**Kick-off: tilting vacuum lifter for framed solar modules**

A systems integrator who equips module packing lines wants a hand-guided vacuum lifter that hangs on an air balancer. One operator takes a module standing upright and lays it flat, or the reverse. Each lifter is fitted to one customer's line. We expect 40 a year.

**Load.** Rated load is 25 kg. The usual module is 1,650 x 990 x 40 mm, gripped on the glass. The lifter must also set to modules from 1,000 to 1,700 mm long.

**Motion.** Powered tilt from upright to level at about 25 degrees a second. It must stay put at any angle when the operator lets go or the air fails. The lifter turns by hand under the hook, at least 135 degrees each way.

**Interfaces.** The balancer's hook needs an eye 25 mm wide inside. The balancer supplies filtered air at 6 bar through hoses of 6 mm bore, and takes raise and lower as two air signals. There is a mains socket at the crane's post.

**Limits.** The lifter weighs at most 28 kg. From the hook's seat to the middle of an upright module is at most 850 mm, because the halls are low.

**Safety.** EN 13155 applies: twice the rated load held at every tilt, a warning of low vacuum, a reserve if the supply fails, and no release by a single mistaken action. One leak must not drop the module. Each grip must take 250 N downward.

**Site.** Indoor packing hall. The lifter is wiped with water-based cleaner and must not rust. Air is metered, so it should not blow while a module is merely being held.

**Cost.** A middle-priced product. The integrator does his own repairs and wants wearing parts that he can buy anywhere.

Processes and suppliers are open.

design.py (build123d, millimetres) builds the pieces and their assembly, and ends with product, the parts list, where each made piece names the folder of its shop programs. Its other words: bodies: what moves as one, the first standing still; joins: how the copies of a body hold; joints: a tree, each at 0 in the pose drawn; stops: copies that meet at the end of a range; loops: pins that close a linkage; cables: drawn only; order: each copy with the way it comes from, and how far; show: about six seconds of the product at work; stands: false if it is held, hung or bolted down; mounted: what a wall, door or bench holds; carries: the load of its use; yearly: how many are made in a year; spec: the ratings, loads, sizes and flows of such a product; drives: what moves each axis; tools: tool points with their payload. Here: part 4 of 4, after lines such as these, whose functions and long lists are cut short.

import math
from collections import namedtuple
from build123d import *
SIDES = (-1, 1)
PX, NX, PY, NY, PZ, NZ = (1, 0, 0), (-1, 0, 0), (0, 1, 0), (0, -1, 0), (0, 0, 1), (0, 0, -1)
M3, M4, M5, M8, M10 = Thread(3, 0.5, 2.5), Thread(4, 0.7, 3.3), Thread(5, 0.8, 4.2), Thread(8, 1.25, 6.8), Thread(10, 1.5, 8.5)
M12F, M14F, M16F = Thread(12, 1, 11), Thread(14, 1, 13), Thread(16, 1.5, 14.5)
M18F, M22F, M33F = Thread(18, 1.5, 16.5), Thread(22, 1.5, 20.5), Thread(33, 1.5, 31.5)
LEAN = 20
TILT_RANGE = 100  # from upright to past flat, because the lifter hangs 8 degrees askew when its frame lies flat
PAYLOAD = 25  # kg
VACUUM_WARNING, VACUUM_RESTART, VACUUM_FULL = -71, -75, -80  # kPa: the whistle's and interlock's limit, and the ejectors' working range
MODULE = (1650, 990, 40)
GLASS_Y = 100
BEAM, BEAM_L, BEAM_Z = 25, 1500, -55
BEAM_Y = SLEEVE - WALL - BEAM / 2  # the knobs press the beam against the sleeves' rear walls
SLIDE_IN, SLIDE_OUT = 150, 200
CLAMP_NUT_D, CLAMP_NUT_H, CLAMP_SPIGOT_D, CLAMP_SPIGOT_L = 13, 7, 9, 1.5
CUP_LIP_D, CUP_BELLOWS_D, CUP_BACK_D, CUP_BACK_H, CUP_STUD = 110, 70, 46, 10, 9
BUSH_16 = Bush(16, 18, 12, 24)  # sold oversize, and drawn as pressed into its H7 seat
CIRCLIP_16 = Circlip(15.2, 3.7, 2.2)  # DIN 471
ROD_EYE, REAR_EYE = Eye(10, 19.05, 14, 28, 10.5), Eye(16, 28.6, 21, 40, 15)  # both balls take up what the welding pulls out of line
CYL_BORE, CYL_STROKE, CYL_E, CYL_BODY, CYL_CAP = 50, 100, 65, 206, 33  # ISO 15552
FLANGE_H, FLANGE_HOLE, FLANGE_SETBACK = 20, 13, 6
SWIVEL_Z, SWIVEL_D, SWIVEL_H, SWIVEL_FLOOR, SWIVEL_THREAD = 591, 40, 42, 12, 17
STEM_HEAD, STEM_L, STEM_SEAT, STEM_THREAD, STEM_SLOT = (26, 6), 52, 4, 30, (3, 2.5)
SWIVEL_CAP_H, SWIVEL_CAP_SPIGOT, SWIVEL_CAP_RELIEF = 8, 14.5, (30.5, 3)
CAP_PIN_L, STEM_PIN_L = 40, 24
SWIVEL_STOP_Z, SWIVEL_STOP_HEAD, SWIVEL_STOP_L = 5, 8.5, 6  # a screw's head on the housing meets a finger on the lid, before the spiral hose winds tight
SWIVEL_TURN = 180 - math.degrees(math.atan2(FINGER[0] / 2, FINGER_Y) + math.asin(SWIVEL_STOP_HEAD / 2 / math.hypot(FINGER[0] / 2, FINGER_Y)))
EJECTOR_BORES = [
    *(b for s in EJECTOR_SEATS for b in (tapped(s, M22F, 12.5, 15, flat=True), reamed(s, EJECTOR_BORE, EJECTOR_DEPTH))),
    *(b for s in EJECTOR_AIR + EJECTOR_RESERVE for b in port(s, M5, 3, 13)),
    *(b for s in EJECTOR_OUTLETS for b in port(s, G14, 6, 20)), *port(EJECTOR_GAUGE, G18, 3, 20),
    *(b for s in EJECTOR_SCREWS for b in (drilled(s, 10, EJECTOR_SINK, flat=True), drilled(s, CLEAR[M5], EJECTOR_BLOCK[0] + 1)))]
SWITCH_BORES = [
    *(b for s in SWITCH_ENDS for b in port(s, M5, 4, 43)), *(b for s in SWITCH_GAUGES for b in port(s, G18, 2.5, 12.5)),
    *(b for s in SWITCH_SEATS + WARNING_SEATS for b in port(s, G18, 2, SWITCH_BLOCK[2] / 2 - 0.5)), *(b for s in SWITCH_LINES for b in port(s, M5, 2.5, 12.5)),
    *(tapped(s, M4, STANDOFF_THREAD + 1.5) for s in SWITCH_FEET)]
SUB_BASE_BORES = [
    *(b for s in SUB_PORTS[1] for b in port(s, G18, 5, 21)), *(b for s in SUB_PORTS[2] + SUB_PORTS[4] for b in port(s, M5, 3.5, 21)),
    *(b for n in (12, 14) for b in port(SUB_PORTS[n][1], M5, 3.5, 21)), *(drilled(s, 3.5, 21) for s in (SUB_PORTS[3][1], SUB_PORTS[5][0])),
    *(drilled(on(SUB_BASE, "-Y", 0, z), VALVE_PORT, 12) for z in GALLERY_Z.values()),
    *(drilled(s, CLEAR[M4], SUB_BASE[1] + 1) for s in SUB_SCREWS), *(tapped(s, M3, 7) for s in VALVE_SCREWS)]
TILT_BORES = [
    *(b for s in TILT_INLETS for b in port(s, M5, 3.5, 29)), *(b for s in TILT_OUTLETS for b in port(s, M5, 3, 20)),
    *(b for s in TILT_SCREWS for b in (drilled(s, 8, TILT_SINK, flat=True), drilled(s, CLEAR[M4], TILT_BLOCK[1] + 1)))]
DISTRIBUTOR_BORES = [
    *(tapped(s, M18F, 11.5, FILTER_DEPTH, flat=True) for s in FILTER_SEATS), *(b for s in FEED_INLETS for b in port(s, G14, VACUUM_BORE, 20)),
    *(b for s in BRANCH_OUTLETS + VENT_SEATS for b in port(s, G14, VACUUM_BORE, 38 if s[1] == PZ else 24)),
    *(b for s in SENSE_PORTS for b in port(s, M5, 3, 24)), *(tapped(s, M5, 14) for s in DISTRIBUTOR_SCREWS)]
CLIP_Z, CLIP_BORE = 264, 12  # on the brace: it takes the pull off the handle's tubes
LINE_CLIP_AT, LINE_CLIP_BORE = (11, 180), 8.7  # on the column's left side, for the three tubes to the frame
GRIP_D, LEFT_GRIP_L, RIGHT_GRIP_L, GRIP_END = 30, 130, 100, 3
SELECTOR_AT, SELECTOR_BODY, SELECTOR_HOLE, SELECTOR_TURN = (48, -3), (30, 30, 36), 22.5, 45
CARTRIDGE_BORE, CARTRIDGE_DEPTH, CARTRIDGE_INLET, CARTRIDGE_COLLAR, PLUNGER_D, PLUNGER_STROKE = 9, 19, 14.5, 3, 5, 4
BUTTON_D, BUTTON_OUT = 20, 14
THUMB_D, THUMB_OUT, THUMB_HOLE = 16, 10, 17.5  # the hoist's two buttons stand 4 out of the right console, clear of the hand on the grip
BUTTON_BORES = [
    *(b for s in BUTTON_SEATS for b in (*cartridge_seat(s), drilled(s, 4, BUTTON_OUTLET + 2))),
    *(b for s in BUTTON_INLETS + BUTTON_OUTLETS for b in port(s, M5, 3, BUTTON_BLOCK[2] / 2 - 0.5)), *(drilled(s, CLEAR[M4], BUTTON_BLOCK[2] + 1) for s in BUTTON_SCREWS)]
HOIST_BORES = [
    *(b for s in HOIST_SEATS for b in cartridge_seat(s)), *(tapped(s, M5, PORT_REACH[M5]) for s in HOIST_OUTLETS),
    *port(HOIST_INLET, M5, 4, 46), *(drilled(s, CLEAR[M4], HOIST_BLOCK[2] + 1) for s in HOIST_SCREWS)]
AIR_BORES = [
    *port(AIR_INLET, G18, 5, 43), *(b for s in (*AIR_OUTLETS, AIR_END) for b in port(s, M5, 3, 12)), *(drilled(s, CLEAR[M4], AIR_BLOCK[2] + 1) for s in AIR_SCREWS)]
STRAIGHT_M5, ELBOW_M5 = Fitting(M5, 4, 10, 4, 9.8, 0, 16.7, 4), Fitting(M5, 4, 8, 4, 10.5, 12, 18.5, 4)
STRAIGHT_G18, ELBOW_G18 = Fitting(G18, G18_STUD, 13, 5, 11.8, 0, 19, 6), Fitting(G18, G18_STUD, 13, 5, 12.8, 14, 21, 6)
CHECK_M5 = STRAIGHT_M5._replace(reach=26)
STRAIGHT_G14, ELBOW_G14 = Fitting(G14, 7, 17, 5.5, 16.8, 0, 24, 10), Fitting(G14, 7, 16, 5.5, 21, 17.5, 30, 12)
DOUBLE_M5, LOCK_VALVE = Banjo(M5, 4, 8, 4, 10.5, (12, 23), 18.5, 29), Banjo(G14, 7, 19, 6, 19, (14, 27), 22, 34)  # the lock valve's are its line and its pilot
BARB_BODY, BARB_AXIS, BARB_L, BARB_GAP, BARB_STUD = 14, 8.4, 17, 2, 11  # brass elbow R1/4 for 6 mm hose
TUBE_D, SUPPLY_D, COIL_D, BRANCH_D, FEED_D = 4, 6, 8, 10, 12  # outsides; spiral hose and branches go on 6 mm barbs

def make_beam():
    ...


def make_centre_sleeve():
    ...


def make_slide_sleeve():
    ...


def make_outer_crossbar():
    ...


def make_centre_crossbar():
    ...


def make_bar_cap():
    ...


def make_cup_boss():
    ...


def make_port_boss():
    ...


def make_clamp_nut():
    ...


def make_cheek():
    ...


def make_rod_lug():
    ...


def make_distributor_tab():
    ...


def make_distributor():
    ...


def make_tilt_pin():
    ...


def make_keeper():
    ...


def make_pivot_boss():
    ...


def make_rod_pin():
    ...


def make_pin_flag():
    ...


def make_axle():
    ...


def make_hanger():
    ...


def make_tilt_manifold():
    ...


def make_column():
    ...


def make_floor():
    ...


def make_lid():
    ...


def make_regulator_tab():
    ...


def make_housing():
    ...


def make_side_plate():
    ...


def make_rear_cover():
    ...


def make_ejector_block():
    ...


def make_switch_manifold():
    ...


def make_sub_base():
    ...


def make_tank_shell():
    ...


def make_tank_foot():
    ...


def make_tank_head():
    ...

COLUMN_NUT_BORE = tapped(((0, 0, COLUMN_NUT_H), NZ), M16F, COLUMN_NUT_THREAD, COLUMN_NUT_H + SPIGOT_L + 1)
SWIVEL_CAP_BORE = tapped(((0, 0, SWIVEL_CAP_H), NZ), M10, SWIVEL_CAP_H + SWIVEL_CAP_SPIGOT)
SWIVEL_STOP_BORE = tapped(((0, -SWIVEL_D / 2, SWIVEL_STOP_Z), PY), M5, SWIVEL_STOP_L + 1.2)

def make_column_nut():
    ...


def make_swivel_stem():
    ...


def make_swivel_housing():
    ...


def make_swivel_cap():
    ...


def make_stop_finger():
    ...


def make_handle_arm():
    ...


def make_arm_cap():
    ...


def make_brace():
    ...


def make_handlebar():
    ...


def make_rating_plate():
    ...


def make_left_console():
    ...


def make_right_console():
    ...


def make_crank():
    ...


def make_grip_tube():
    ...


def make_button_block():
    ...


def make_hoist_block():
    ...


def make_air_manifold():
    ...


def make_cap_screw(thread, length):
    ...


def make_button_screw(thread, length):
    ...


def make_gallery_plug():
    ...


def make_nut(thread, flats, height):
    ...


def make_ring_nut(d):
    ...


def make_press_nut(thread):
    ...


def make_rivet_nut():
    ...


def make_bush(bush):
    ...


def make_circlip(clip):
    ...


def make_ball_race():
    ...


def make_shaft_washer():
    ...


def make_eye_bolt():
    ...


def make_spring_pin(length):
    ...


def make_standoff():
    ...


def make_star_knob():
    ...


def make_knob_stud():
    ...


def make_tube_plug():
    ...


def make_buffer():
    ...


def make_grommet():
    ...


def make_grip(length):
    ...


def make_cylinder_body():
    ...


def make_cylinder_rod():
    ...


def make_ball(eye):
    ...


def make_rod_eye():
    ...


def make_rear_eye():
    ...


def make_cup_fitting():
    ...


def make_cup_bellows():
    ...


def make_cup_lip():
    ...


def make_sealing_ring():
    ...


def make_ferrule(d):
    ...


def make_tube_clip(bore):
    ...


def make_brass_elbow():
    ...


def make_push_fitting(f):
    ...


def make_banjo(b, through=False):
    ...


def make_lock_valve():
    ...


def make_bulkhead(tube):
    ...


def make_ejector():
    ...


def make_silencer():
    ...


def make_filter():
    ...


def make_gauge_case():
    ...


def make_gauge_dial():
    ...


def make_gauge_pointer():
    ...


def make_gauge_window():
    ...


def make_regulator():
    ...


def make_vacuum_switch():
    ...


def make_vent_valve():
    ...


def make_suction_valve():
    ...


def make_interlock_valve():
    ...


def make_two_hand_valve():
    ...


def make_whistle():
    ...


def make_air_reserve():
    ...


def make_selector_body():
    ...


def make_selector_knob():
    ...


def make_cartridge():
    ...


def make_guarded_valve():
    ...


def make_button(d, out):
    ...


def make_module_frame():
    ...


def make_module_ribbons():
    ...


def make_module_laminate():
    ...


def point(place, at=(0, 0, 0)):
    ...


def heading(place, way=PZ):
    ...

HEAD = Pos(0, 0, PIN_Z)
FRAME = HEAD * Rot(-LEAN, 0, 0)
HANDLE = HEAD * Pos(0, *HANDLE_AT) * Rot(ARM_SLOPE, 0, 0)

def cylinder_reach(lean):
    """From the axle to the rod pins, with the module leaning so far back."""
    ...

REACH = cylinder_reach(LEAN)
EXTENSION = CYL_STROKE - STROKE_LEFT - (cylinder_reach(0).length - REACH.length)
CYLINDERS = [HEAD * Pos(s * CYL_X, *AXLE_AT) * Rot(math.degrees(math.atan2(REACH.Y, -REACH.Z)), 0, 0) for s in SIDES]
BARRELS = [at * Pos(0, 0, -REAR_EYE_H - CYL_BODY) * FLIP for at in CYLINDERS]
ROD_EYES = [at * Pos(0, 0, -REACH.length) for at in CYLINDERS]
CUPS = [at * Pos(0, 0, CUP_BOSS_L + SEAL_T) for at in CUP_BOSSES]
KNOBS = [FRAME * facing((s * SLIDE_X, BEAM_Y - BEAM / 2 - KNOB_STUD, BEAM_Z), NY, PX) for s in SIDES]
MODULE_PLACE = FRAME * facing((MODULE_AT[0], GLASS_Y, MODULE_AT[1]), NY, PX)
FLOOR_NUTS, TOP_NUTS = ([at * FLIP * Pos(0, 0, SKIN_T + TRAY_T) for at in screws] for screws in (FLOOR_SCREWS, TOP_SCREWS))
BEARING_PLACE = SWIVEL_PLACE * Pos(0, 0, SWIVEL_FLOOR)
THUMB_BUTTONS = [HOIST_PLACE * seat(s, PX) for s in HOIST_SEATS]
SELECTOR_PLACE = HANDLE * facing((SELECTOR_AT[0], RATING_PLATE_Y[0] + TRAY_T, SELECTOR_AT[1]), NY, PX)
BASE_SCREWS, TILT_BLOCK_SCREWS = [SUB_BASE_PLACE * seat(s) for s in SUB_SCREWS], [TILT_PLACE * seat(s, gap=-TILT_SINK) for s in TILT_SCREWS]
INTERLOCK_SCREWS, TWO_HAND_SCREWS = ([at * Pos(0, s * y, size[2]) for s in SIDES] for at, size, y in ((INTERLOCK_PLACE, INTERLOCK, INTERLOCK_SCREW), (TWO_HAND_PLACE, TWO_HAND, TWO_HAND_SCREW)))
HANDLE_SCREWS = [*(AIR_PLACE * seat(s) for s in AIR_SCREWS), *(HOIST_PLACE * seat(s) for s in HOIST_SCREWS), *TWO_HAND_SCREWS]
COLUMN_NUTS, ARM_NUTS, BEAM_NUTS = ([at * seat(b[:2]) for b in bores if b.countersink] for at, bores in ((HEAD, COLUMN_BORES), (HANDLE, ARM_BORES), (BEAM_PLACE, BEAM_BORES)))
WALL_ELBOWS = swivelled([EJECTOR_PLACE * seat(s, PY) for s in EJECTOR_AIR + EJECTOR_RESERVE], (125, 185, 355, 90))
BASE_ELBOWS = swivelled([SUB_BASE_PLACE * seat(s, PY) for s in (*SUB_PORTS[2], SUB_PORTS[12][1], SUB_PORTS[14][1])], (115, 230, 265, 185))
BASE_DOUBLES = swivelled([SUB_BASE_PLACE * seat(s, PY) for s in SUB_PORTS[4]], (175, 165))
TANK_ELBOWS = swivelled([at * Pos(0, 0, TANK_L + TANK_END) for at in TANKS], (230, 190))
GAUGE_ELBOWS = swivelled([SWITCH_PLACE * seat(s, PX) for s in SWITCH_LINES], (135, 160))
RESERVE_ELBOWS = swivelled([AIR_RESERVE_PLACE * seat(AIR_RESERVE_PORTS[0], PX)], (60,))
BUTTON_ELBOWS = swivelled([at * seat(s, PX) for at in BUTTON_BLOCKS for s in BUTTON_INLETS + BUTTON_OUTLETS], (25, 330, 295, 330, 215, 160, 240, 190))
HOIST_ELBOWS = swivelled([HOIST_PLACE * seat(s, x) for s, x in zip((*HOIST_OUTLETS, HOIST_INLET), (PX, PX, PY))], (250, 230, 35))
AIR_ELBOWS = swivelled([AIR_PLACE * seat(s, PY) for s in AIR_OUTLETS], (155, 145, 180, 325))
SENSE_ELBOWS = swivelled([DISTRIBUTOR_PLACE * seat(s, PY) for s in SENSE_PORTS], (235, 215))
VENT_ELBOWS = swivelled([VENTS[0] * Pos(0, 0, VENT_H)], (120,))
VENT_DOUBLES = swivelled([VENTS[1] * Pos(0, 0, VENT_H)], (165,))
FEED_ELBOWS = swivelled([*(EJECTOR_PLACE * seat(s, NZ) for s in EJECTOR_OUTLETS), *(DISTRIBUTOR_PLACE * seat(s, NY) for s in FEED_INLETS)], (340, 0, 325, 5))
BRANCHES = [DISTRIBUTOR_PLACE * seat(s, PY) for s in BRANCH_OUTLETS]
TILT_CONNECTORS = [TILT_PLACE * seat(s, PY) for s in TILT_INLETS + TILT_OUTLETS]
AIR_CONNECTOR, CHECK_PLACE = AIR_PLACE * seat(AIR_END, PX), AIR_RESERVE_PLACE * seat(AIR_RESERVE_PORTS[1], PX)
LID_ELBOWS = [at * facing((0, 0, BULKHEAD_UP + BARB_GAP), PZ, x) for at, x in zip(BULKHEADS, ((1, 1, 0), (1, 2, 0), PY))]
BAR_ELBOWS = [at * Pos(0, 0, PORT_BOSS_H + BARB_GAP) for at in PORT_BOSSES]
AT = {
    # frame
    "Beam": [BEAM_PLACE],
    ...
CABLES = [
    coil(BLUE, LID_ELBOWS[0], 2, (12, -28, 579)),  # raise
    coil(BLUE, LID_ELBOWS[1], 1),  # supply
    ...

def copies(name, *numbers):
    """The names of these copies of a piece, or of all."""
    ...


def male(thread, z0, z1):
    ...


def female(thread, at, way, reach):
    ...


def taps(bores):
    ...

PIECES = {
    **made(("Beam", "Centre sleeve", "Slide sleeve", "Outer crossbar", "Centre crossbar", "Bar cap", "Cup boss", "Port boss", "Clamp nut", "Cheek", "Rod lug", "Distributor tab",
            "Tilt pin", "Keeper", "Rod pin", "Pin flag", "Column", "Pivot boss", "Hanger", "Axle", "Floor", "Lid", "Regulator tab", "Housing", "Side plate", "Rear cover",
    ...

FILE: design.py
# The threads that the shop cuts
for name, threads in {
        "Distributor": taps(DISTRIBUTOR_BORES), "Ejector block": taps(EJECTOR_BORES), "Tilt manifold": taps(TILT_BORES),
        "Switch manifold": taps(SWITCH_BORES), "Sub base": taps(SUB_BASE_BORES), "Button block": taps(BUTTON_BORES), "Hoist block": taps(HOIST_BORES), "Air manifold": taps(AIR_BORES),
        "Column nut": taps([COLUMN_NUT_BORE]), "Swivel stem": [male(M16F, STEM_THREAD - STEM_L, -STEM_L)],
        "Swivel housing": [female(M33F, (0, 0, SWIVEL_H), NZ, SWIVEL_THREAD), *taps([SWIVEL_STOP_BORE])],
        "Swivel cap": [male(M33F, -SWIVEL_CAP_RELIEF[1], -SWIVEL_CAP_SPIGOT), *taps([SWIVEL_CAP_BORE])]}.items():
    PIECES[name]["threads"] = threads


def put(names, way=None, travel=0, frame=HEAD, **words):
    """One step: these come in along a way that is given in the frame."""
    return [{"put": names.split(", "), **({"from": heading(frame, way), "travel": travel} if way else {}), **words}]


def fit(name, travel, *numbers, way=PZ, mates=()):
    """A step for each copy, which comes in along its own axis; mates are the other parts of the same unit."""
    return [{"put": [f"{part}-{n}" for part in (name, *mates)], "from": heading(AT[name][n - 1], way), "travel": travel} for n in numbers or range(1, len(AT[name]) + 1)]


def lying_at(name, places):
    """The numbers of the copies that lie at these places."""
    return [n for n, at in enumerate(AT[name], 1) if any(at is place for place in places)]


def fit_at(name, travel, places):
    return fit(name, travel, *lying_at(name, places))


def group(name, steps, way=None, travel=0, frame=HEAD, **words):
    """What is built aside, and then put in as one."""
    return [{"group": name, "steps": steps}, *put("@" + name, way, travel, frame, **words)]


def members(steps):
    return [name for s in steps for name in (members(s["steps"]) if "group" in s else s["put"]) if not name.startswith("@")]


def crossbar(name, n):
    """A bar with its caps and bosses welded in."""
    pair = (2 * n - 1, 2 * n)
    return [*put(name), *fit("Bar cap", 10, *pair), *fit("Cup boss", 40, *pair), *fit("Port boss", 10, n)]


def cups(n):
    pair = (2 * n - 1, 2 * n)
    return [*fit("Sealing ring", 10, *pair), *fit("Cup fitting", 20, *pair, mates=("Cup bellows", "Cup lip")), *fit("Brass elbow", 20, n), *fit("Branch ferrule", 22, n)]


def outer_bar(side, n):
    return [*crossbar(f"Outer crossbar-{side}", n), *put(f"Slide sleeve-{side}", NY, 10, FRAME), *fit("Clamp nut", 10, side), *cups(n)]


def tank(n):
    return group(f"tank {n}", [*put(f"Tank shell-{n}"), *fit("Tank foot", 15, n), *fit("Tank head", 10, n)], path=[[0, 0, FLANGE_H - 1], [0, 70, 0]])


def button_valves(n):
    valves = [*fit("Guarded valve", 25, n, mates=("Red button",)), *fit("Push valve", 25, n, mates=("Green button",))]
    mounted = group(f"buttons {n}", [*put(f"Button block-{n}"), *valves], NZ, 40, HANDLE)
    return [*mounted, *fit("Button block screw", 35, 2 * n - 1, 2 * n), *fit_at("Elbow M5", 10, BUTTON_ELBOWS[4 * n - 4:4 * n])]


def barrel(n):
    return [*put(f"Rear eye-{n}, Rear ball-{n}", PZ, 15, CYLINDERS[n - 1]), *fit("Cylinder screw", 30, *range(4 * n - 3, 4 * n + 1)), *fit("Lock valve", 15, 2 * n - 1, 2 * n)]


def rod_end(n):
    return group(f"rod end {n}", [*put(f"Rod eye-{n}, Rod ball-{n}"), *fit("Rod nut", 35, n, way=NZ)], NZ, 30, CYLINDERS[n - 1])


def cylinder(n):
    """It goes onto the axle swung forward, and then back between its lugs."""
    swing = {"at": point(CYLINDERS[n - 1]), "axis": PX, "angle": -8}
    return group(f"cylinder {n}", [*put(f"Cylinder body-{n}, Cylinder rod-{n}"), *barrel(n), *rod_end(n)], (SIDES[n - 1], 0, 0), 70, turn=swing)


def rod_pin(n):
    return [*group(f"rod pin {n}", [*put(f"Rod pin-{n}"), *fit("Pin flag", 10, n)], (SIDES[n - 1], 0, 0), 55), *fit("Keeper screw", 15, n + 2)]


GAUGE_PARTS = ("Gauge dial", "Gauge pointer", "Gauge window")
HANDLE_WELD = [
    *put("Handle arm-1"), *fit("Handlebar", 280), *fit("Arm cap", 10), *fit("Left console", 10, way=NZ), *fit("Right console", 10), *fit("Crank", 10), *fit("Grip tube", 10), *fit("Rating plate", 50)]
COLUMN_WELD = [
    *put("Column-1"), *fit("Pivot boss", 50), *fit("Hanger", 10, 1, way=NZ), *fit("Hanger", 10, 2), *fit("Axle", 120),
    *group("floor", [*put("Floor-1"), *fit_at("Press nut M4", 8, FLOOR_NUTS)], PZ, 210),
    *group("lid", [*put("Lid-1"), *fit("Column nut", 10), *put("Stop finger-1", PZ, 10), *put("Regulator tab-1", NZ, 10), *fit_at("Press nut M4", 8, TOP_NUTS)], PZ, 80),
    *group("handle", HANDLE_WELD, NY, 40), *put("Brace-1", NY, 40)]
VALVE_BASE = [*put("Sub base-1"), *fit_at("Elbow M5", 10, BASE_ELBOWS), *fit_at("Double elbow", 10, BASE_DOUBLES), *fit("Supply elbow", 12)]
SWITCHING = [
    *put("Switch manifold-1"), *fit("Gallery plug", 10), *fit("Standoff", 12, way=NZ), *fit("Vacuum switch", 15), *fit("Warning switch", 15), *fit_at("Elbow M5", 10, GAUGE_ELBOWS),
    *fit("Gauge case", 15, 1, 2, mates=GAUGE_PARTS)]

EJECTORS = [*put("Ejector block-1"), *fit("Ejector", 90), *fit("Silencer", 15), *fit("Ejector elbow", 20, 1, 2), *fit("Gauge case", 15, 3, mates=GAUGE_PARTS)]
SIDE_PLATE = [*put("Side plate-1"), *fit("Press nut M5", 8), *group("ejectors", EJECTORS, NX, 20), *fit("Ejector screw", 45), *fit_at("Elbow M5", 15, WALL_ELBOWS)]
# The box is piped while it stands open on all four sides. The side plate brings its four tubes along, and they are plugged in from the front and the rear
BOX = [
    *fit_at("Rivet nut", 20, COLUMN_NUTS), *fit("Bush 16", 20, 1, 2), *fit("Buffer", 15), *fit("Grommet", 15),
    *group("tilt manifold", [*put("Tilt manifold-1"), *fit_at("Connector M5", 10, TILT_CONNECTORS)], PY, 20), *fit_at("Block screw", 35, TILT_BLOCK_SCREWS),
    *fit("Supply bulkhead", 25), *fit("Hoist bulkhead", 25), *fit("Bulkhead nut", 25), *fit_at("Brass elbow", 20, LID_ELBOWS), *fit("Coil ferrule", 22),
    *put("Regulator-1", path=[[0, 22, 0], [-50, 0, 0]]), *fit("Regulator nut", 25),
    *group("valve base", VALVE_BASE, path=[[0, -2, 0], [0, 0, -38], [0, -80, 0]]), *fit_at("Block screw", 70, BASE_SCREWS), *fit("Suction valve", 60), *fit("Valve screw", 60),
    *group("air reserve", [*put("Air reserve-1"), *fit("Check valve", 10), *fit_at("Elbow M5", 10, RESERVE_ELBOWS)], path=[[0, 0, FLANGE_H - 1], [60, 0, 0]]),
    *tank(1), *tank(2), *fit("Tank screw", 15),
    *group("interlock", [*put("Interlock valve-1"), *fit("Shuttle valve", 10), *fit("Whistle", 10)], NX, 80), *fit_at("Block screw", 35, INTERLOCK_SCREWS),
    *put(", ".join(copies("Elbow M5", *lying_at("Elbow M5", TANK_ELBOWS))), path=[[0, 0, 5], [0, 70, 0]]),
    *group("switches", SWITCHING, NY, 60), *fit("Manifold screw", 15), *group("side plate", SIDE_PLATE, NX, 40),
    *put("Housing-1", NY, 50), *put("Rear cover-1", (1, 1, 0), 30), *put("Tube clip-1, Line clip-1", NX, 20), *fit("Box screw", 15), *fit("Clip screw", 15)]
CONTROLS = [
    *fit_at("Rivet nut", 20, ARM_NUTS), *fit("Two-hand valve", 20),
    *group("air manifold", [*put("Air manifold-1"), *fit_at("Elbow M5", 10, AIR_ELBOWS), *fit_at("Connector M5", 10, [AIR_CONNECTOR]), *fit("Supply connector", 12)], NZ, 20, HANDLE),
    *group("hoist valves", [*put("Hoist block-1"), *fit("Plunger valve", 25, mates=("Plunger",))], NZ, 30, HANDLE), *fit_at("Block screw", 40, HANDLE_SCREWS), *fit_at("Elbow M5", 10, HOIST_ELBOWS),
    *button_valves(1), *button_valves(2),
    *fit("Selector body", 40, way=NZ, mates=("Selector knob",)), *fit("Selector nut", 30), *fit("Left grip", 140), *fit("Right grip", 140)]
SWIVEL = [*put("Swivel housing-1"), *fit("Swivel stop", 10), *fit("Bush 16", 15, 3), *fit("Ball race", 40, mates=("Shaft washer",)), *fit("Swivel stem", 80), *fit("Lock nut", 35, way=NZ)]
DISTRIBUTION = [
    *put("Distributor-1"), *fit("Filter", 50), *fit("Branch connector", 15), *fit("Vent valve", 15), *fit("Ejector elbow", 20, 3, 4),
    *fit_at("Elbow M5", 10, SENSE_ELBOWS + VENT_ELBOWS), *fit_at("Double elbow", 10, VENT_DOUBLES)]
FRAME_WELD = [
    *put("Centre sleeve-1"), *fit("Cheek", 80, 1, way=NZ), *fit("Cheek", 80, 2), *fit("Rod lug", 25, way=(-1, -1, 0)), *put("Beam-1", PX, 850),
    *group("centre bar", crossbar("Centre crossbar-1", 2), PY, 20, FRAME), *fit("Distributor tab", 20),
    *group("distributor", DISTRIBUTION, PY, 40, FRAME), *fit("Distributor screw", 25), *cups(2), *fit_at("Rivet nut", 20, BEAM_NUTS), *fit("Stop screw", 15, 1, 3)]
PINNING = [*fit("Tilt pin", 80), *put("Keeper-1", NZ, 8, FRAME), *fit("Keeper screw", 15, 1, 2)]
ENDS = [*fit("Stop screw", 15, 2, 4), *fit("Beam plug", 20)]
MODULE_PARTS = ["Module frame-1", "Module laminate-1", "Module ribbons-1"]

ORDER = [
    *COLUMN_WELD, *BOX, *CONTROLS,
    *group("swivel", SWIVEL, PZ, 30), *fit("Stem pin", 30), *fit("Swivel cap", 25), *fit("Eye bolt", 20), *fit("Cap pin", 45),
    *group("frame", FRAME_WELD, PY, 90, FRAME), *PINNING,
    *group("left bar", outer_bar(1, 1), NX, 330), *group("right bar", outer_bar(2, 3), PX, 330), *fit("Knob stud", 20, mates=("Star knob",)), *ENDS,
    *cylinder(1), *cylinder(2), *fit("Circlip 16", 10), *rod_pin(1), *rod_pin(2),
    *put(", ".join(MODULE_PARTS), PY, 50, FRAME)]


def joined(how, base, *others):
    """Each of the others, a copy or all copies of a piece, is joined to the base."""
    return [[name, base, how] for other in others for name in (copies(other) if other in AT else [other])]


# Press nuts are clinched into their sheet and rivet nuts are upset behind their wall
# The fixing screws are set with threadlocker
# The swivel's bearing is packed with grease, and the knobs' threads are greased
JOINS = [
    *(j for n, bar in enumerate(("Outer crossbar-1", "Centre crossbar-1", "Outer crossbar-2"), 1)
      for j in joined("weld", bar, *copies("Bar cap", 2 * n - 1, 2 * n), *copies("Cup boss", 2 * n - 1, 2 * n), f"Port boss-{n}")),
    *joined("weld", "Centre sleeve-1", "Beam", "Centre crossbar", "Cheek", "Rod lug"), *joined("weld", "Centre crossbar-1", "Distributor tab"),
    *joined("weld", "Column-1", "Pivot boss", "Hanger", "Floor", "Lid", "Handle arm", "Brace"), *joined("weld", "Lid-1", "Column nut", "Stop finger", "Regulator tab"),
    *joined("weld", "Handle arm-1", "Arm cap", "Brace", "Handlebar", "Rating plate"), *joined("weld", "Handlebar-1", "Crank", "Left console", "Right console"),
    *joined("weld", "Crank-1", "Grip tube"), *joined("weld", "Axle-1", "Hanger"),
    *(j for n in (1, 2) for j in (
        *joined("weld", f"Slide sleeve-{n}", f"Outer crossbar-{n}", f"Clamp nut-{n}"), *joined("weld", f"Tank shell-{n}", f"Tank foot-{n}", f"Tank head-{n}"),
        *joined("weld", f"Rod pin-{n}", f"Pin flag-{n}"))),
    *joined("press", "Pivot boss-1", *copies("Bush 16", 1, 2)), *joined("press", "Swivel housing-1", "Bush 16-3", "Cap pin"), *joined("press", "Column nut-1", "Stem pin"),
    *(j for sheet, nuts in (("Floor-1", FLOOR_NUTS), ("Lid-1", TOP_NUTS)) for j in joined("press", sheet, *copies("Press nut M4", *lying_at("Press nut M4", nuts)))),
    *joined("press", "Side plate-1", "Press nut M5"),
    *joined("press", "Beam-1", "Beam plug"), *joined("press", "Handlebar-1", "Left grip"), *joined("press", "Grip tube-1", "Right grip"),
    *(j for n in (1, 2, 3) for j in joined("press", f"Gauge case-{n}", f"Gauge pointer-{n}", f"Gauge dial-{n}", f"Gauge window-{n}")),
    *(j for tube, nuts in (("Column-1", COLUMN_NUTS), ("Handle arm-1", ARM_NUTS), ("Beam-1", BEAM_NUTS)) for j in joined("crimp", tube, *copies("Rivet nut", *lying_at("Rivet nut", nuts)))),
    *joined("snap", "Axle-1", "Circlip 16"), *joined("snap", "Floor-1", "Grommet"),
    *([ferrule, barb, "crimp"] for ferrule, barb in zip(copies("Branch ferrule") + copies("Coil ferrule"), copies("Brass elbow"))),
    *joined("rests", "Swivel housing-1", "Ball race")]

HANDS = ("left", "right")
SMALL_BODIES = {
    **{f"{hand} {colour.lower()} button": [f"{colour} button-{n}"] for n, hand in enumerate(HANDS, 1) for colour in ("Red", "Green")},
    "lower plunger": ["Plunger-1"], "raise plunger": ["Plunger-2"], "selector": ["Selector knob-1"]}
BODIES = {
    "hook": ["Eye bolt-1", "Swivel cap-1", "Cap pin-1", "Swivel housing-1", "Swivel stop-1", "Bush 16-3", "Ball race-1"],
    "column": [*(name for name in members(COLUMN_WELD + BOX + CONTROLS) if [name] not in SMALL_BODIES.values()),
               "Swivel stem-1", "Lock nut-1", "Stem pin-1", "Shaft washer-1", *copies("Rear ball"), *copies("Circlip 16")],
    "frame": [*members(FRAME_WELD + PINNING + ENDS), *members(rod_pin(1) + rod_pin(2)), *copies("Rod ball"), *MODULE_PARTS],  # only the vacuum holds the module to the cups
    "left bar": members(outer_bar(1, 1)), "right bar": members(outer_bar(2, 3)),
    **{f"{hand} knob": [f"Knob stud-{n}", f"Star knob-{n}"] for n, hand in enumerate(HANDS, 1)},
    **{f"{hand} cylinder": [f"Cylinder body-{n}", *(name for name in members(barrel(n)) if name not in copies("Rear ball"))] for n, hand in enumerate(HANDS, 1)},
    **{f"{hand} rod": [f"Cylinder rod-{n}", f"Rod eye-{n}", f"Rod nut-{n}"] for n, hand in enumerate(HANDS, 1)},
    **SMALL_BODIES}


def joint(name, kind, parent, child, place, way, span, **words):
    return {"name": name, "type": kind, "on": parent, "moves": child, "at": point(place), "axis": heading(place, way), "range": list(span), **words}


SWINGS = [math.degrees(math.atan2(r.Y, -r.Z) - math.atan2(REACH.Y, -REACH.Z)) for r in map(cylinder_reach, range(TILT_RANGE + 1))]
JOINTS = [
    joint("swivel", "hinge", "hook", "column", BEARING_PLACE, PZ, (-SWIVEL_TURN, SWIVEL_TURN)),
    joint("tilt", "hinge", "column", "frame", HEAD, PX, (LEAN - TILT_RANGE, LEAN)),
    *(j for n, (hand, s) in enumerate(zip(HANDS, SIDES)) for j in (
        joint(f"{hand} cylinder swing", "hinge", "column", f"{hand} cylinder", CYLINDERS[n], PX, (math.floor(min(SWINGS)), math.ceil(max(SWINGS)))),  # its ball also tilts a few degrees
        joint(f"{hand} stroke", "slide", f"{hand} cylinder", f"{hand} rod", BARRELS[n], PZ, (-EXTENSION, CYL_STROKE - EXTENSION)),
        joint(f"{hand} bar", "slide", "frame", f"{hand} bar", AT["Slide sleeve"][n], (s, 0, 0), (-SLIDE_IN, SLIDE_OUT), after={f"{hand} knob": 360}, holds_by=[f"Knob stud-{n + 1}", "Beam-1"]),
        joint(f"{hand} knob", "screw", f"{hand} bar", f"{hand} knob", KNOBS[n], PZ, (0, 360 * (CLAMP_NUT_H + BEAM_Y - BEAM / 2) / M5.pitch), pitch=M5.pitch, comes_out=True),
        *(joint(f"{hand} {colour.lower()} button", "slide", "column", f"{hand} {colour.lower()} button", AT[f"{colour} button"][n], NZ, (0, PLUNGER_STROKE), holds_by="hand")  # its valve's spring returns it
          for colour in ("Red", "Green")))),
    *(joint(name, "slide", "column", name, at, NZ, (0, PLUNGER_STROKE), holds_by="hand") for name, at in zip(("lower plunger", "raise plunger"), THUMB_BUTTONS)),  # likewise
    joint("selector", "hinge", "column", "selector", SELECTOR_PLACE, PZ, (-SELECTOR_TURN, SELECTOR_TURN), holds_by="hand")]  # its own spring centres it


if __name__ == "__main__":
    assembly = Compound(children=[
        AT["Beam"][0] * make_beam(),  # Beam-1
        AT["Centre sleeve"][0] * make_centre_sleeve(),  # Centre sleeve-1
        *[at * make_slide_sleeve() for at in AT["Slide sleeve"]],  # Slide sleeve
        *[at * make_outer_crossbar() for at in AT["Outer crossbar"]],  # Outer crossbar
        AT["Centre crossbar"][0] * make_centre_crossbar(),  # Centre crossbar-1
        *[at * make_bar_cap() for at in AT["Bar cap"]],  # Bar cap
        *[at * make_cup_boss() for at in AT["Cup boss"]],  # Cup boss
        *[at * make_port_boss() for at in AT["Port boss"]],  # Port boss
        *[at * make_clamp_nut() for at in AT["Clamp nut"]],  # Clamp nut
        *[at * make_cheek() for at in AT["Cheek"]],  # Cheek
        *[at * make_rod_lug() for at in AT["Rod lug"]],  # Rod lug
        AT["Distributor tab"][0] * make_distributor_tab(),  # Distributor tab-1
        AT["Distributor"][0] * make_distributor(),  # Distributor-1
        *[at * make_button_screw(M5, 16) for at in AT["Distributor screw"]],  # Distributor screw
        *[at * make_filter() for at in AT["Filter"]],  # Filter
        *[at * make_push_fitting(STRAIGHT_G14) for at in AT["Branch connector"]],  # Branch connector
        *[at * make_vent_valve() for at in AT["Vent valve"]],  # Vent valve
        *[at * make_brass_elbow() for at in AT["Brass elbow"]],  # Brass elbow
        *[at * make_cup_fitting() for at in AT["Cup fitting"]],  # Cup fitting
        *[at * make_cup_bellows() for at in AT["Cup bellows"]],  # Cup bellows
        *[at * make_cup_lip() for at in AT["Cup lip"]],  # Cup lip
        *[at * make_sealing_ring() for at in AT["Sealing ring"]],  # Sealing ring
        *[at * make_ferrule(BRANCH_D) for at in AT["Branch ferrule"]],  # Branch ferrule
        *[at * make_ferrule(COIL_D) for at in AT["Coil ferrule"]],  # Coil ferrule
        *[at * make_star_knob() for at in AT["Star knob"]],  # Star knob
        *[at * make_knob_stud() for at in AT["Knob stud"]],  # Knob stud
        *[at * make_cap_screw(M4, 10) for at in AT["Stop screw"]],  # Stop screw
        *[at * make_tube_plug() for at in AT["Beam plug"]],  # Beam plug
        AT["Tilt pin"][0] * make_tilt_pin(),  # Tilt pin-1
        AT["Keeper"][0] * make_keeper(),  # Keeper-1
        *[at * make_cap_screw(M5, 8) for at in AT["Keeper screw"]],  # Keeper screw
        *[at * make_rod_pin() for at in AT["Rod pin"]],  # Rod pin
        *[at * make_pin_flag() for at in AT["Pin flag"]],  # Pin flag
        *[at * make_cylinder_body() for at in AT["Cylinder body"]],  # Cylinder body
        *[at * make_cylinder_rod() for at in AT["Cylinder rod"]],  # Cylinder rod
        *[at * make_rear_eye() for at in AT["Rear eye"]],  # Rear eye
        *[at * make_ball(REAR_EYE) for at in AT["Rear ball"]],  # Rear ball
        *[at * make_cap_screw(M8, 20) for at in AT["Cylinder screw"]],  # Cylinder screw
        *[at * make_rod_eye() for at in AT["Rod eye"]],  # Rod eye
        *[at * make_ball(ROD_EYE) for at in AT["Rod ball"]],  # Rod ball
        *[at * make_nut(M10, 16, 5) for at in AT["Rod nut"]],  # Rod nut
        *[at * make_lock_valve() for at in AT["Lock valve"]],  # Lock valve
        *[at * make_bush(BUSH_16) for at in AT["Bush 16"]],  # Bush 16
        *[at * make_circlip(CIRCLIP_16) for at in AT["Circlip 16"]],  # Circlip 16
        AT["Column"][0] * make_column(),  # Column-1
        AT["Pivot boss"][0] * make_pivot_boss(),  # Pivot boss-1
        *[at * make_hanger() for at in AT["Hanger"]],  # Hanger
        AT["Axle"][0] * make_axle(),  # Axle-1
        AT["Buffer"][0] * make_buffer(),  # Buffer-1
        AT["Tilt manifold"][0] * make_tilt_manifold(),  # Tilt manifold-1
        AT["Floor"][0] * make_floor(),  # Floor-1
        AT["Lid"][0] * make_lid(),  # Lid-1
        AT["Regulator tab"][0] * make_regulator_tab(),  # Regulator tab-1
        AT["Housing"][0] * make_housing(),  # Housing-1
        AT["Side plate"][0] * make_side_plate(),  # Side plate-1
        AT["Rear cover"][0] * make_rear_cover(),  # Rear cover-1
        *[at * make_button_screw(M4, 6) for at in AT["Box screw"]],  # Box screw
        AT["Tube clip"][0] * make_tube_clip(CLIP_BORE),  # Tube clip-1
        AT["Line clip"][0] * make_tube_clip(LINE_CLIP_BORE),  # Line clip-1
        AT["Clip screw"][0] * make_button_screw(M4, 12),  # Clip screw-1
        *[at * make_press_nut(M4) for at in AT["Press nut M4"]],  # Press nut M4
        *[at * make_press_nut(M5) for at in AT["Press nut M5"]],  # Press nut M5
        *[at * make_grommet() for at in AT["Grommet"]],  # Grommet
        AT["Supply bulkhead"][0] * make_bulkhead(6),  # Supply bulkhead-1
        *[at * make_bulkhead(4) for at in AT["Hoist bulkhead"]],  # Hoist bulkhead
        *[at * make_nut(M14F, 17, 4) for at in AT["Bulkhead nut"]],  # Bulkhead nut
        AT["Regulator"][0] * make_regulator(),  # Regulator-1
        AT["Regulator nut"][0] * make_ring_nut(M18F.d),  # Regulator nut-1
        AT["Ejector block"][0] * make_ejector_block(),  # Ejector block-1
        *[at * make_cap_screw(M5, 35) for at in AT["Ejector screw"]],  # Ejector screw
        *[at * make_push_fitting(ELBOW_G14) for at in AT["Ejector elbow"]],  # Ejector elbow
        *[at * make_ejector() for at in AT["Ejector"]],  # Ejector
        *[at * make_silencer() for at in AT["Silencer"]],  # Silencer
        AT["Switch manifold"][0] * make_switch_manifold(),  # Switch manifold-1
        *[at * make_standoff() for at in AT["Standoff"]],  # Standoff
        *[at * make_button_screw(M4, 8) for at in AT["Manifold screw"]],  # Manifold screw
        *[at * make_gallery_plug() for at in AT["Gallery plug"]],  # Gallery plug
        *[at * make_vacuum_switch() for at in AT["Vacuum switch"]],  # Vacuum switch
        *[at * make_vacuum_switch() for at in AT["Warning switch"]],  # Warning switch
        AT["Interlock valve"][0] * make_interlock_valve(),  # Interlock valve-1
        AT["Shuttle valve"][0] * make_banjo(DOUBLE_M5),  # Shuttle valve-1
        AT["Whistle"][0] * make_whistle(),  # Whistle-1
        AT["Air reserve"][0] * make_air_reserve(),  # Air reserve-1
        AT["Check valve"][0] * make_push_fitting(CHECK_M5),  # Check valve-1
        *[at * make_gauge_case() for at in AT["Gauge case"]],  # Gauge case
        *[at * make_gauge_dial() for at in AT["Gauge dial"]],  # Gauge dial
        *[at * make_gauge_pointer() for at in AT["Gauge pointer"]],  # Gauge pointer
        *[at * make_gauge_window() for at in AT["Gauge window"]],  # Gauge window
        AT["Sub base"][0] * make_sub_base(),  # Sub base-1
        AT["Suction valve"][0] * make_suction_valve(),  # Suction valve-1
        *[at * make_cap_screw(M3, 30) for at in AT["Valve screw"]],  # Valve screw
        *[at * make_cap_screw(M4, 30) for at in AT["Block screw"]],  # Block screw
        *[at * make_rivet_nut() for at in AT["Rivet nut"]],  # Rivet nut
        *[at * make_tank_shell() for at in AT["Tank shell"]],  # Tank shell
        *[at * make_tank_foot() for at in AT["Tank foot"]],  # Tank foot
        *[at * make_tank_head() for at in AT["Tank head"]],  # Tank head
        *[at * make_button_screw(M5, 8) for at in AT["Tank screw"]],  # Tank screw
        *[at * make_push_fitting(ELBOW_M5) for at in AT["Elbow M5"]],  # Elbow M5
        *[at * make_banjo(DOUBLE_M5, through=True) for at in AT["Double elbow"]],  # Double elbow
        *[at * make_push_fitting(ELBOW_G18) for at in AT["Supply elbow"]],  # Supply elbow
        *[at * make_push_fitting(STRAIGHT_M5) for at in AT["Connector M5"]],  # Connector M5
        AT["Supply connector"][0] * make_push_fitting(STRAIGHT_G18),  # Supply connector-1
        AT["Column nut"][0] * make_column_nut(),  # Column nut-1
        AT["Swivel stem"][0] * make_swivel_stem(),  # Swivel stem-1
        AT["Lock nut"][0] * make_nut(M16F, 24, 8),  # Lock nut-1
        AT["Stem pin"][0] * make_spring_pin(STEM_PIN_L),  # Stem pin-1
        AT["Stop finger"][0] * make_stop_finger(),  # Stop finger-1
        AT["Swivel housing"][0] * make_swivel_housing(),  # Swivel housing-1
        AT["Swivel stop"][0] * make_cap_screw(M5, SWIVEL_STOP_L),  # Swivel stop-1
        AT["Ball race"][0] * make_ball_race(),  # Ball race-1
        AT["Shaft washer"][0] * make_shaft_washer(),  # Shaft washer-1
        AT["Swivel cap"][0] * make_swivel_cap(),  # Swivel cap-1
        AT["Eye bolt"][0] * make_eye_bolt(),  # Eye bolt-1
        AT["Cap pin"][0] * make_spring_pin(CAP_PIN_L),  # Cap pin-1
        AT["Handle arm"][0] * make_handle_arm(),  # Handle arm-1
        AT["Arm cap"][0] * make_arm_cap(),  # Arm cap-1
        AT["Brace"][0] * make_brace(),  # Brace-1
        AT["Handlebar"][0] * make_handlebar(),  # Handlebar-1
        AT["Left grip"][0] * make_grip(LEFT_GRIP_L),  # Left grip-1
        AT["Rating plate"][0] * make_rating_plate(),  # Rating plate-1
        AT["Left console"][0] * make_left_console(),  # Left console-1
        AT["Right console"][0] * make_right_console(),  # Right console-1
        AT["Crank"][0] * make_crank(),  # Crank-1
        AT["Grip tube"][0] * make_grip_tube(),  # Grip tube-1
        AT["Right grip"][0] * make_grip(RIGHT_GRIP_L),  # Right grip-1
        *[at * make_button_block() for at in AT["Button block"]],  # Button block
        *[at * make_cap_screw(M4, 30) for at in AT["Button block screw"]],  # Button block screw
        AT["Hoist block"][0] * make_hoist_block(),  # Hoist block-1
        AT["Air manifold"][0] * make_air_manifold(),  # Air manifold-1
        AT["Two-hand valve"][0] * make_two_hand_valve(),  # Two-hand valve-1
        *[at * make_guarded_valve() for at in AT["Guarded valve"]],  # Guarded valve
        *[at * make_cartridge() for at in AT["Push valve"]],  # Push valve
        *[at * make_button(BUTTON_D, BUTTON_OUT) for at in AT["Red button"]],  # Red button
        *[at * make_button(BUTTON_D, BUTTON_OUT) for at in AT["Green button"]],  # Green button
        *[at * make_cartridge() for at in AT["Plunger valve"]],  # Plunger valve
        *[at * make_button(THUMB_D, THUMB_OUT) for at in AT["Plunger"]],  # Plunger
        AT["Selector body"][0] * make_selector_body(),  # Selector body-1
        AT["Selector knob"][0] * make_selector_knob(),  # Selector knob-1
        AT["Selector nut"][0] * make_ring_nut(M22F.d),  # Selector nut-1
        AT["Module frame"][0] * make_module_frame(),  # Module frame-1
        AT["Module laminate"][0] * make_module_laminate(),  # Module laminate-1
        AT["Module ribbons"][0] * make_module_ribbons(),  # Module ribbons-1
    ])

product = {
    "name": "Pneumatic vacuum lifter for solar modules",
    "yearly": 40,
    "pieces": PIECES,
    "bodies": BODIES,
    "joins": JOINS,
    "joints": JOINTS,
    "stops": [
        {"joint": "tilt", "at": LEAN, "between": ["Centre crossbar-1", "Buffer-1"]},
        *({"joint": f"{hand} bar", "at": end, "between": [f"Slide sleeve-{n}", f"Stop screw-{2 * n - 1 + k}"]} for n, hand in enumerate(HANDS, 1) for k, end in enumerate((-SLIDE_IN, SLIDE_OUT))),
        *({"joint": "swivel", "at": s * SWIVEL_TURN, "between": ["Swivel stop-1", "Stop finger-1"]} for s in SIDES)],
    "loops": [{"between": [f"{hand} rod", "frame"], "at": point(at), "axis": PX, "type": "ball"} for hand, at in zip(HANDS, ROD_EYES)],
    # Peak is both cylinders at 6 bar on their shortest crank, 23.5 when upright; rated is 70% of that. The lock valves are the brake.
    "drives": [{"joint": "tilt", "by": ["Cylinder body-1", "Cylinder rod-1"], "rated": 38, "peak": 55, "speed": 25, "brake": True}],
    "tools": [{"on": "Centre crossbar-1", "at": point(MODULE_PLACE), "payload_kg": PAYLOAD}],
    "cables": CABLES,
    "order": ORDER,
    "show": [
        {"move": {"left green button": PLUNGER_STROKE, "right green button": PLUNGER_STROKE}, "seconds": 0.3},
        {"move": {"left green button": 0, "right green button": 0, "raise plunger": PLUNGER_STROKE, "selector": -SELECTOR_TURN}, "seconds": 0.3},
        {"move": {"tilt": LEAN - TILT_RANGE, "raise plunger": 0}, "seconds": 3},
        {"move": {"swivel": -90, "selector": 0}, "seconds": 1.2},
        {"move": {"selector": SELECTOR_TURN, "lower plunger": PLUNGER_STROKE}, "seconds": 0.2},
        {"move": {"tilt": 0, "swivel": 0, "lower plunger": 0}, "seconds": 3},
        {"move": {"selector": 0, "left red button": PLUNGER_STROKE, "right red button": PLUNGER_STROKE}, "seconds": 0.3},
        {"move": {"left red button": 0, "right red button": 0}, "seconds": 0.2}],
    "carries": [{"on": copies("Cup fitting"), "newtons": 10 * PAYLOAD}],
    "spec": {
        "grams": 22000,
        "work": [{"drive": "left stroke", "by": "fluid", "out": "tilt", "travel": TILT_RANGE, "newtons": 10 * PAYLOAD * (GLASS_Y + MODULE[2] / 2), "rated": 2 * 990}],
        "loads": [{"on": "Left grip-1", "newtons": 250, "way": NZ}, {"on": "Right grip-1", "newtons": 250, "way": NZ},
                  *({"in": name, "bar": -0.9} for name in copies("Tank shell"))],  # the tanks hold only vacuum, and the cups lift off at any overpressure
        "flows": [
            *({"of": "air", "bar": VACUUM_FULL / 100, "in": point(CUPS[k], (0, 0, CUP_BACK_H / 2)), "out": point(BAR_ELBOWS[k // 2], (BARB_L, 0, BARB_AXIS)), "bore": 3} for k in range(len(CUPS))),
            *({"of": "air", "bar": VACUUM_FULL / 100, "in": point(branch, (0, 0, STRAIGHT_G14.hex_h)), "out": point(FEED_ELBOWS[k], (ELBOW_G14.reach / 2, 0, ELBOW_G14.axis)), "bore": 3}
              for branch, k in zip(BRANCHES, (3, 2, 3)))]},
    "stands": False,
    "mounted": ["Eye bolt-1"],
}
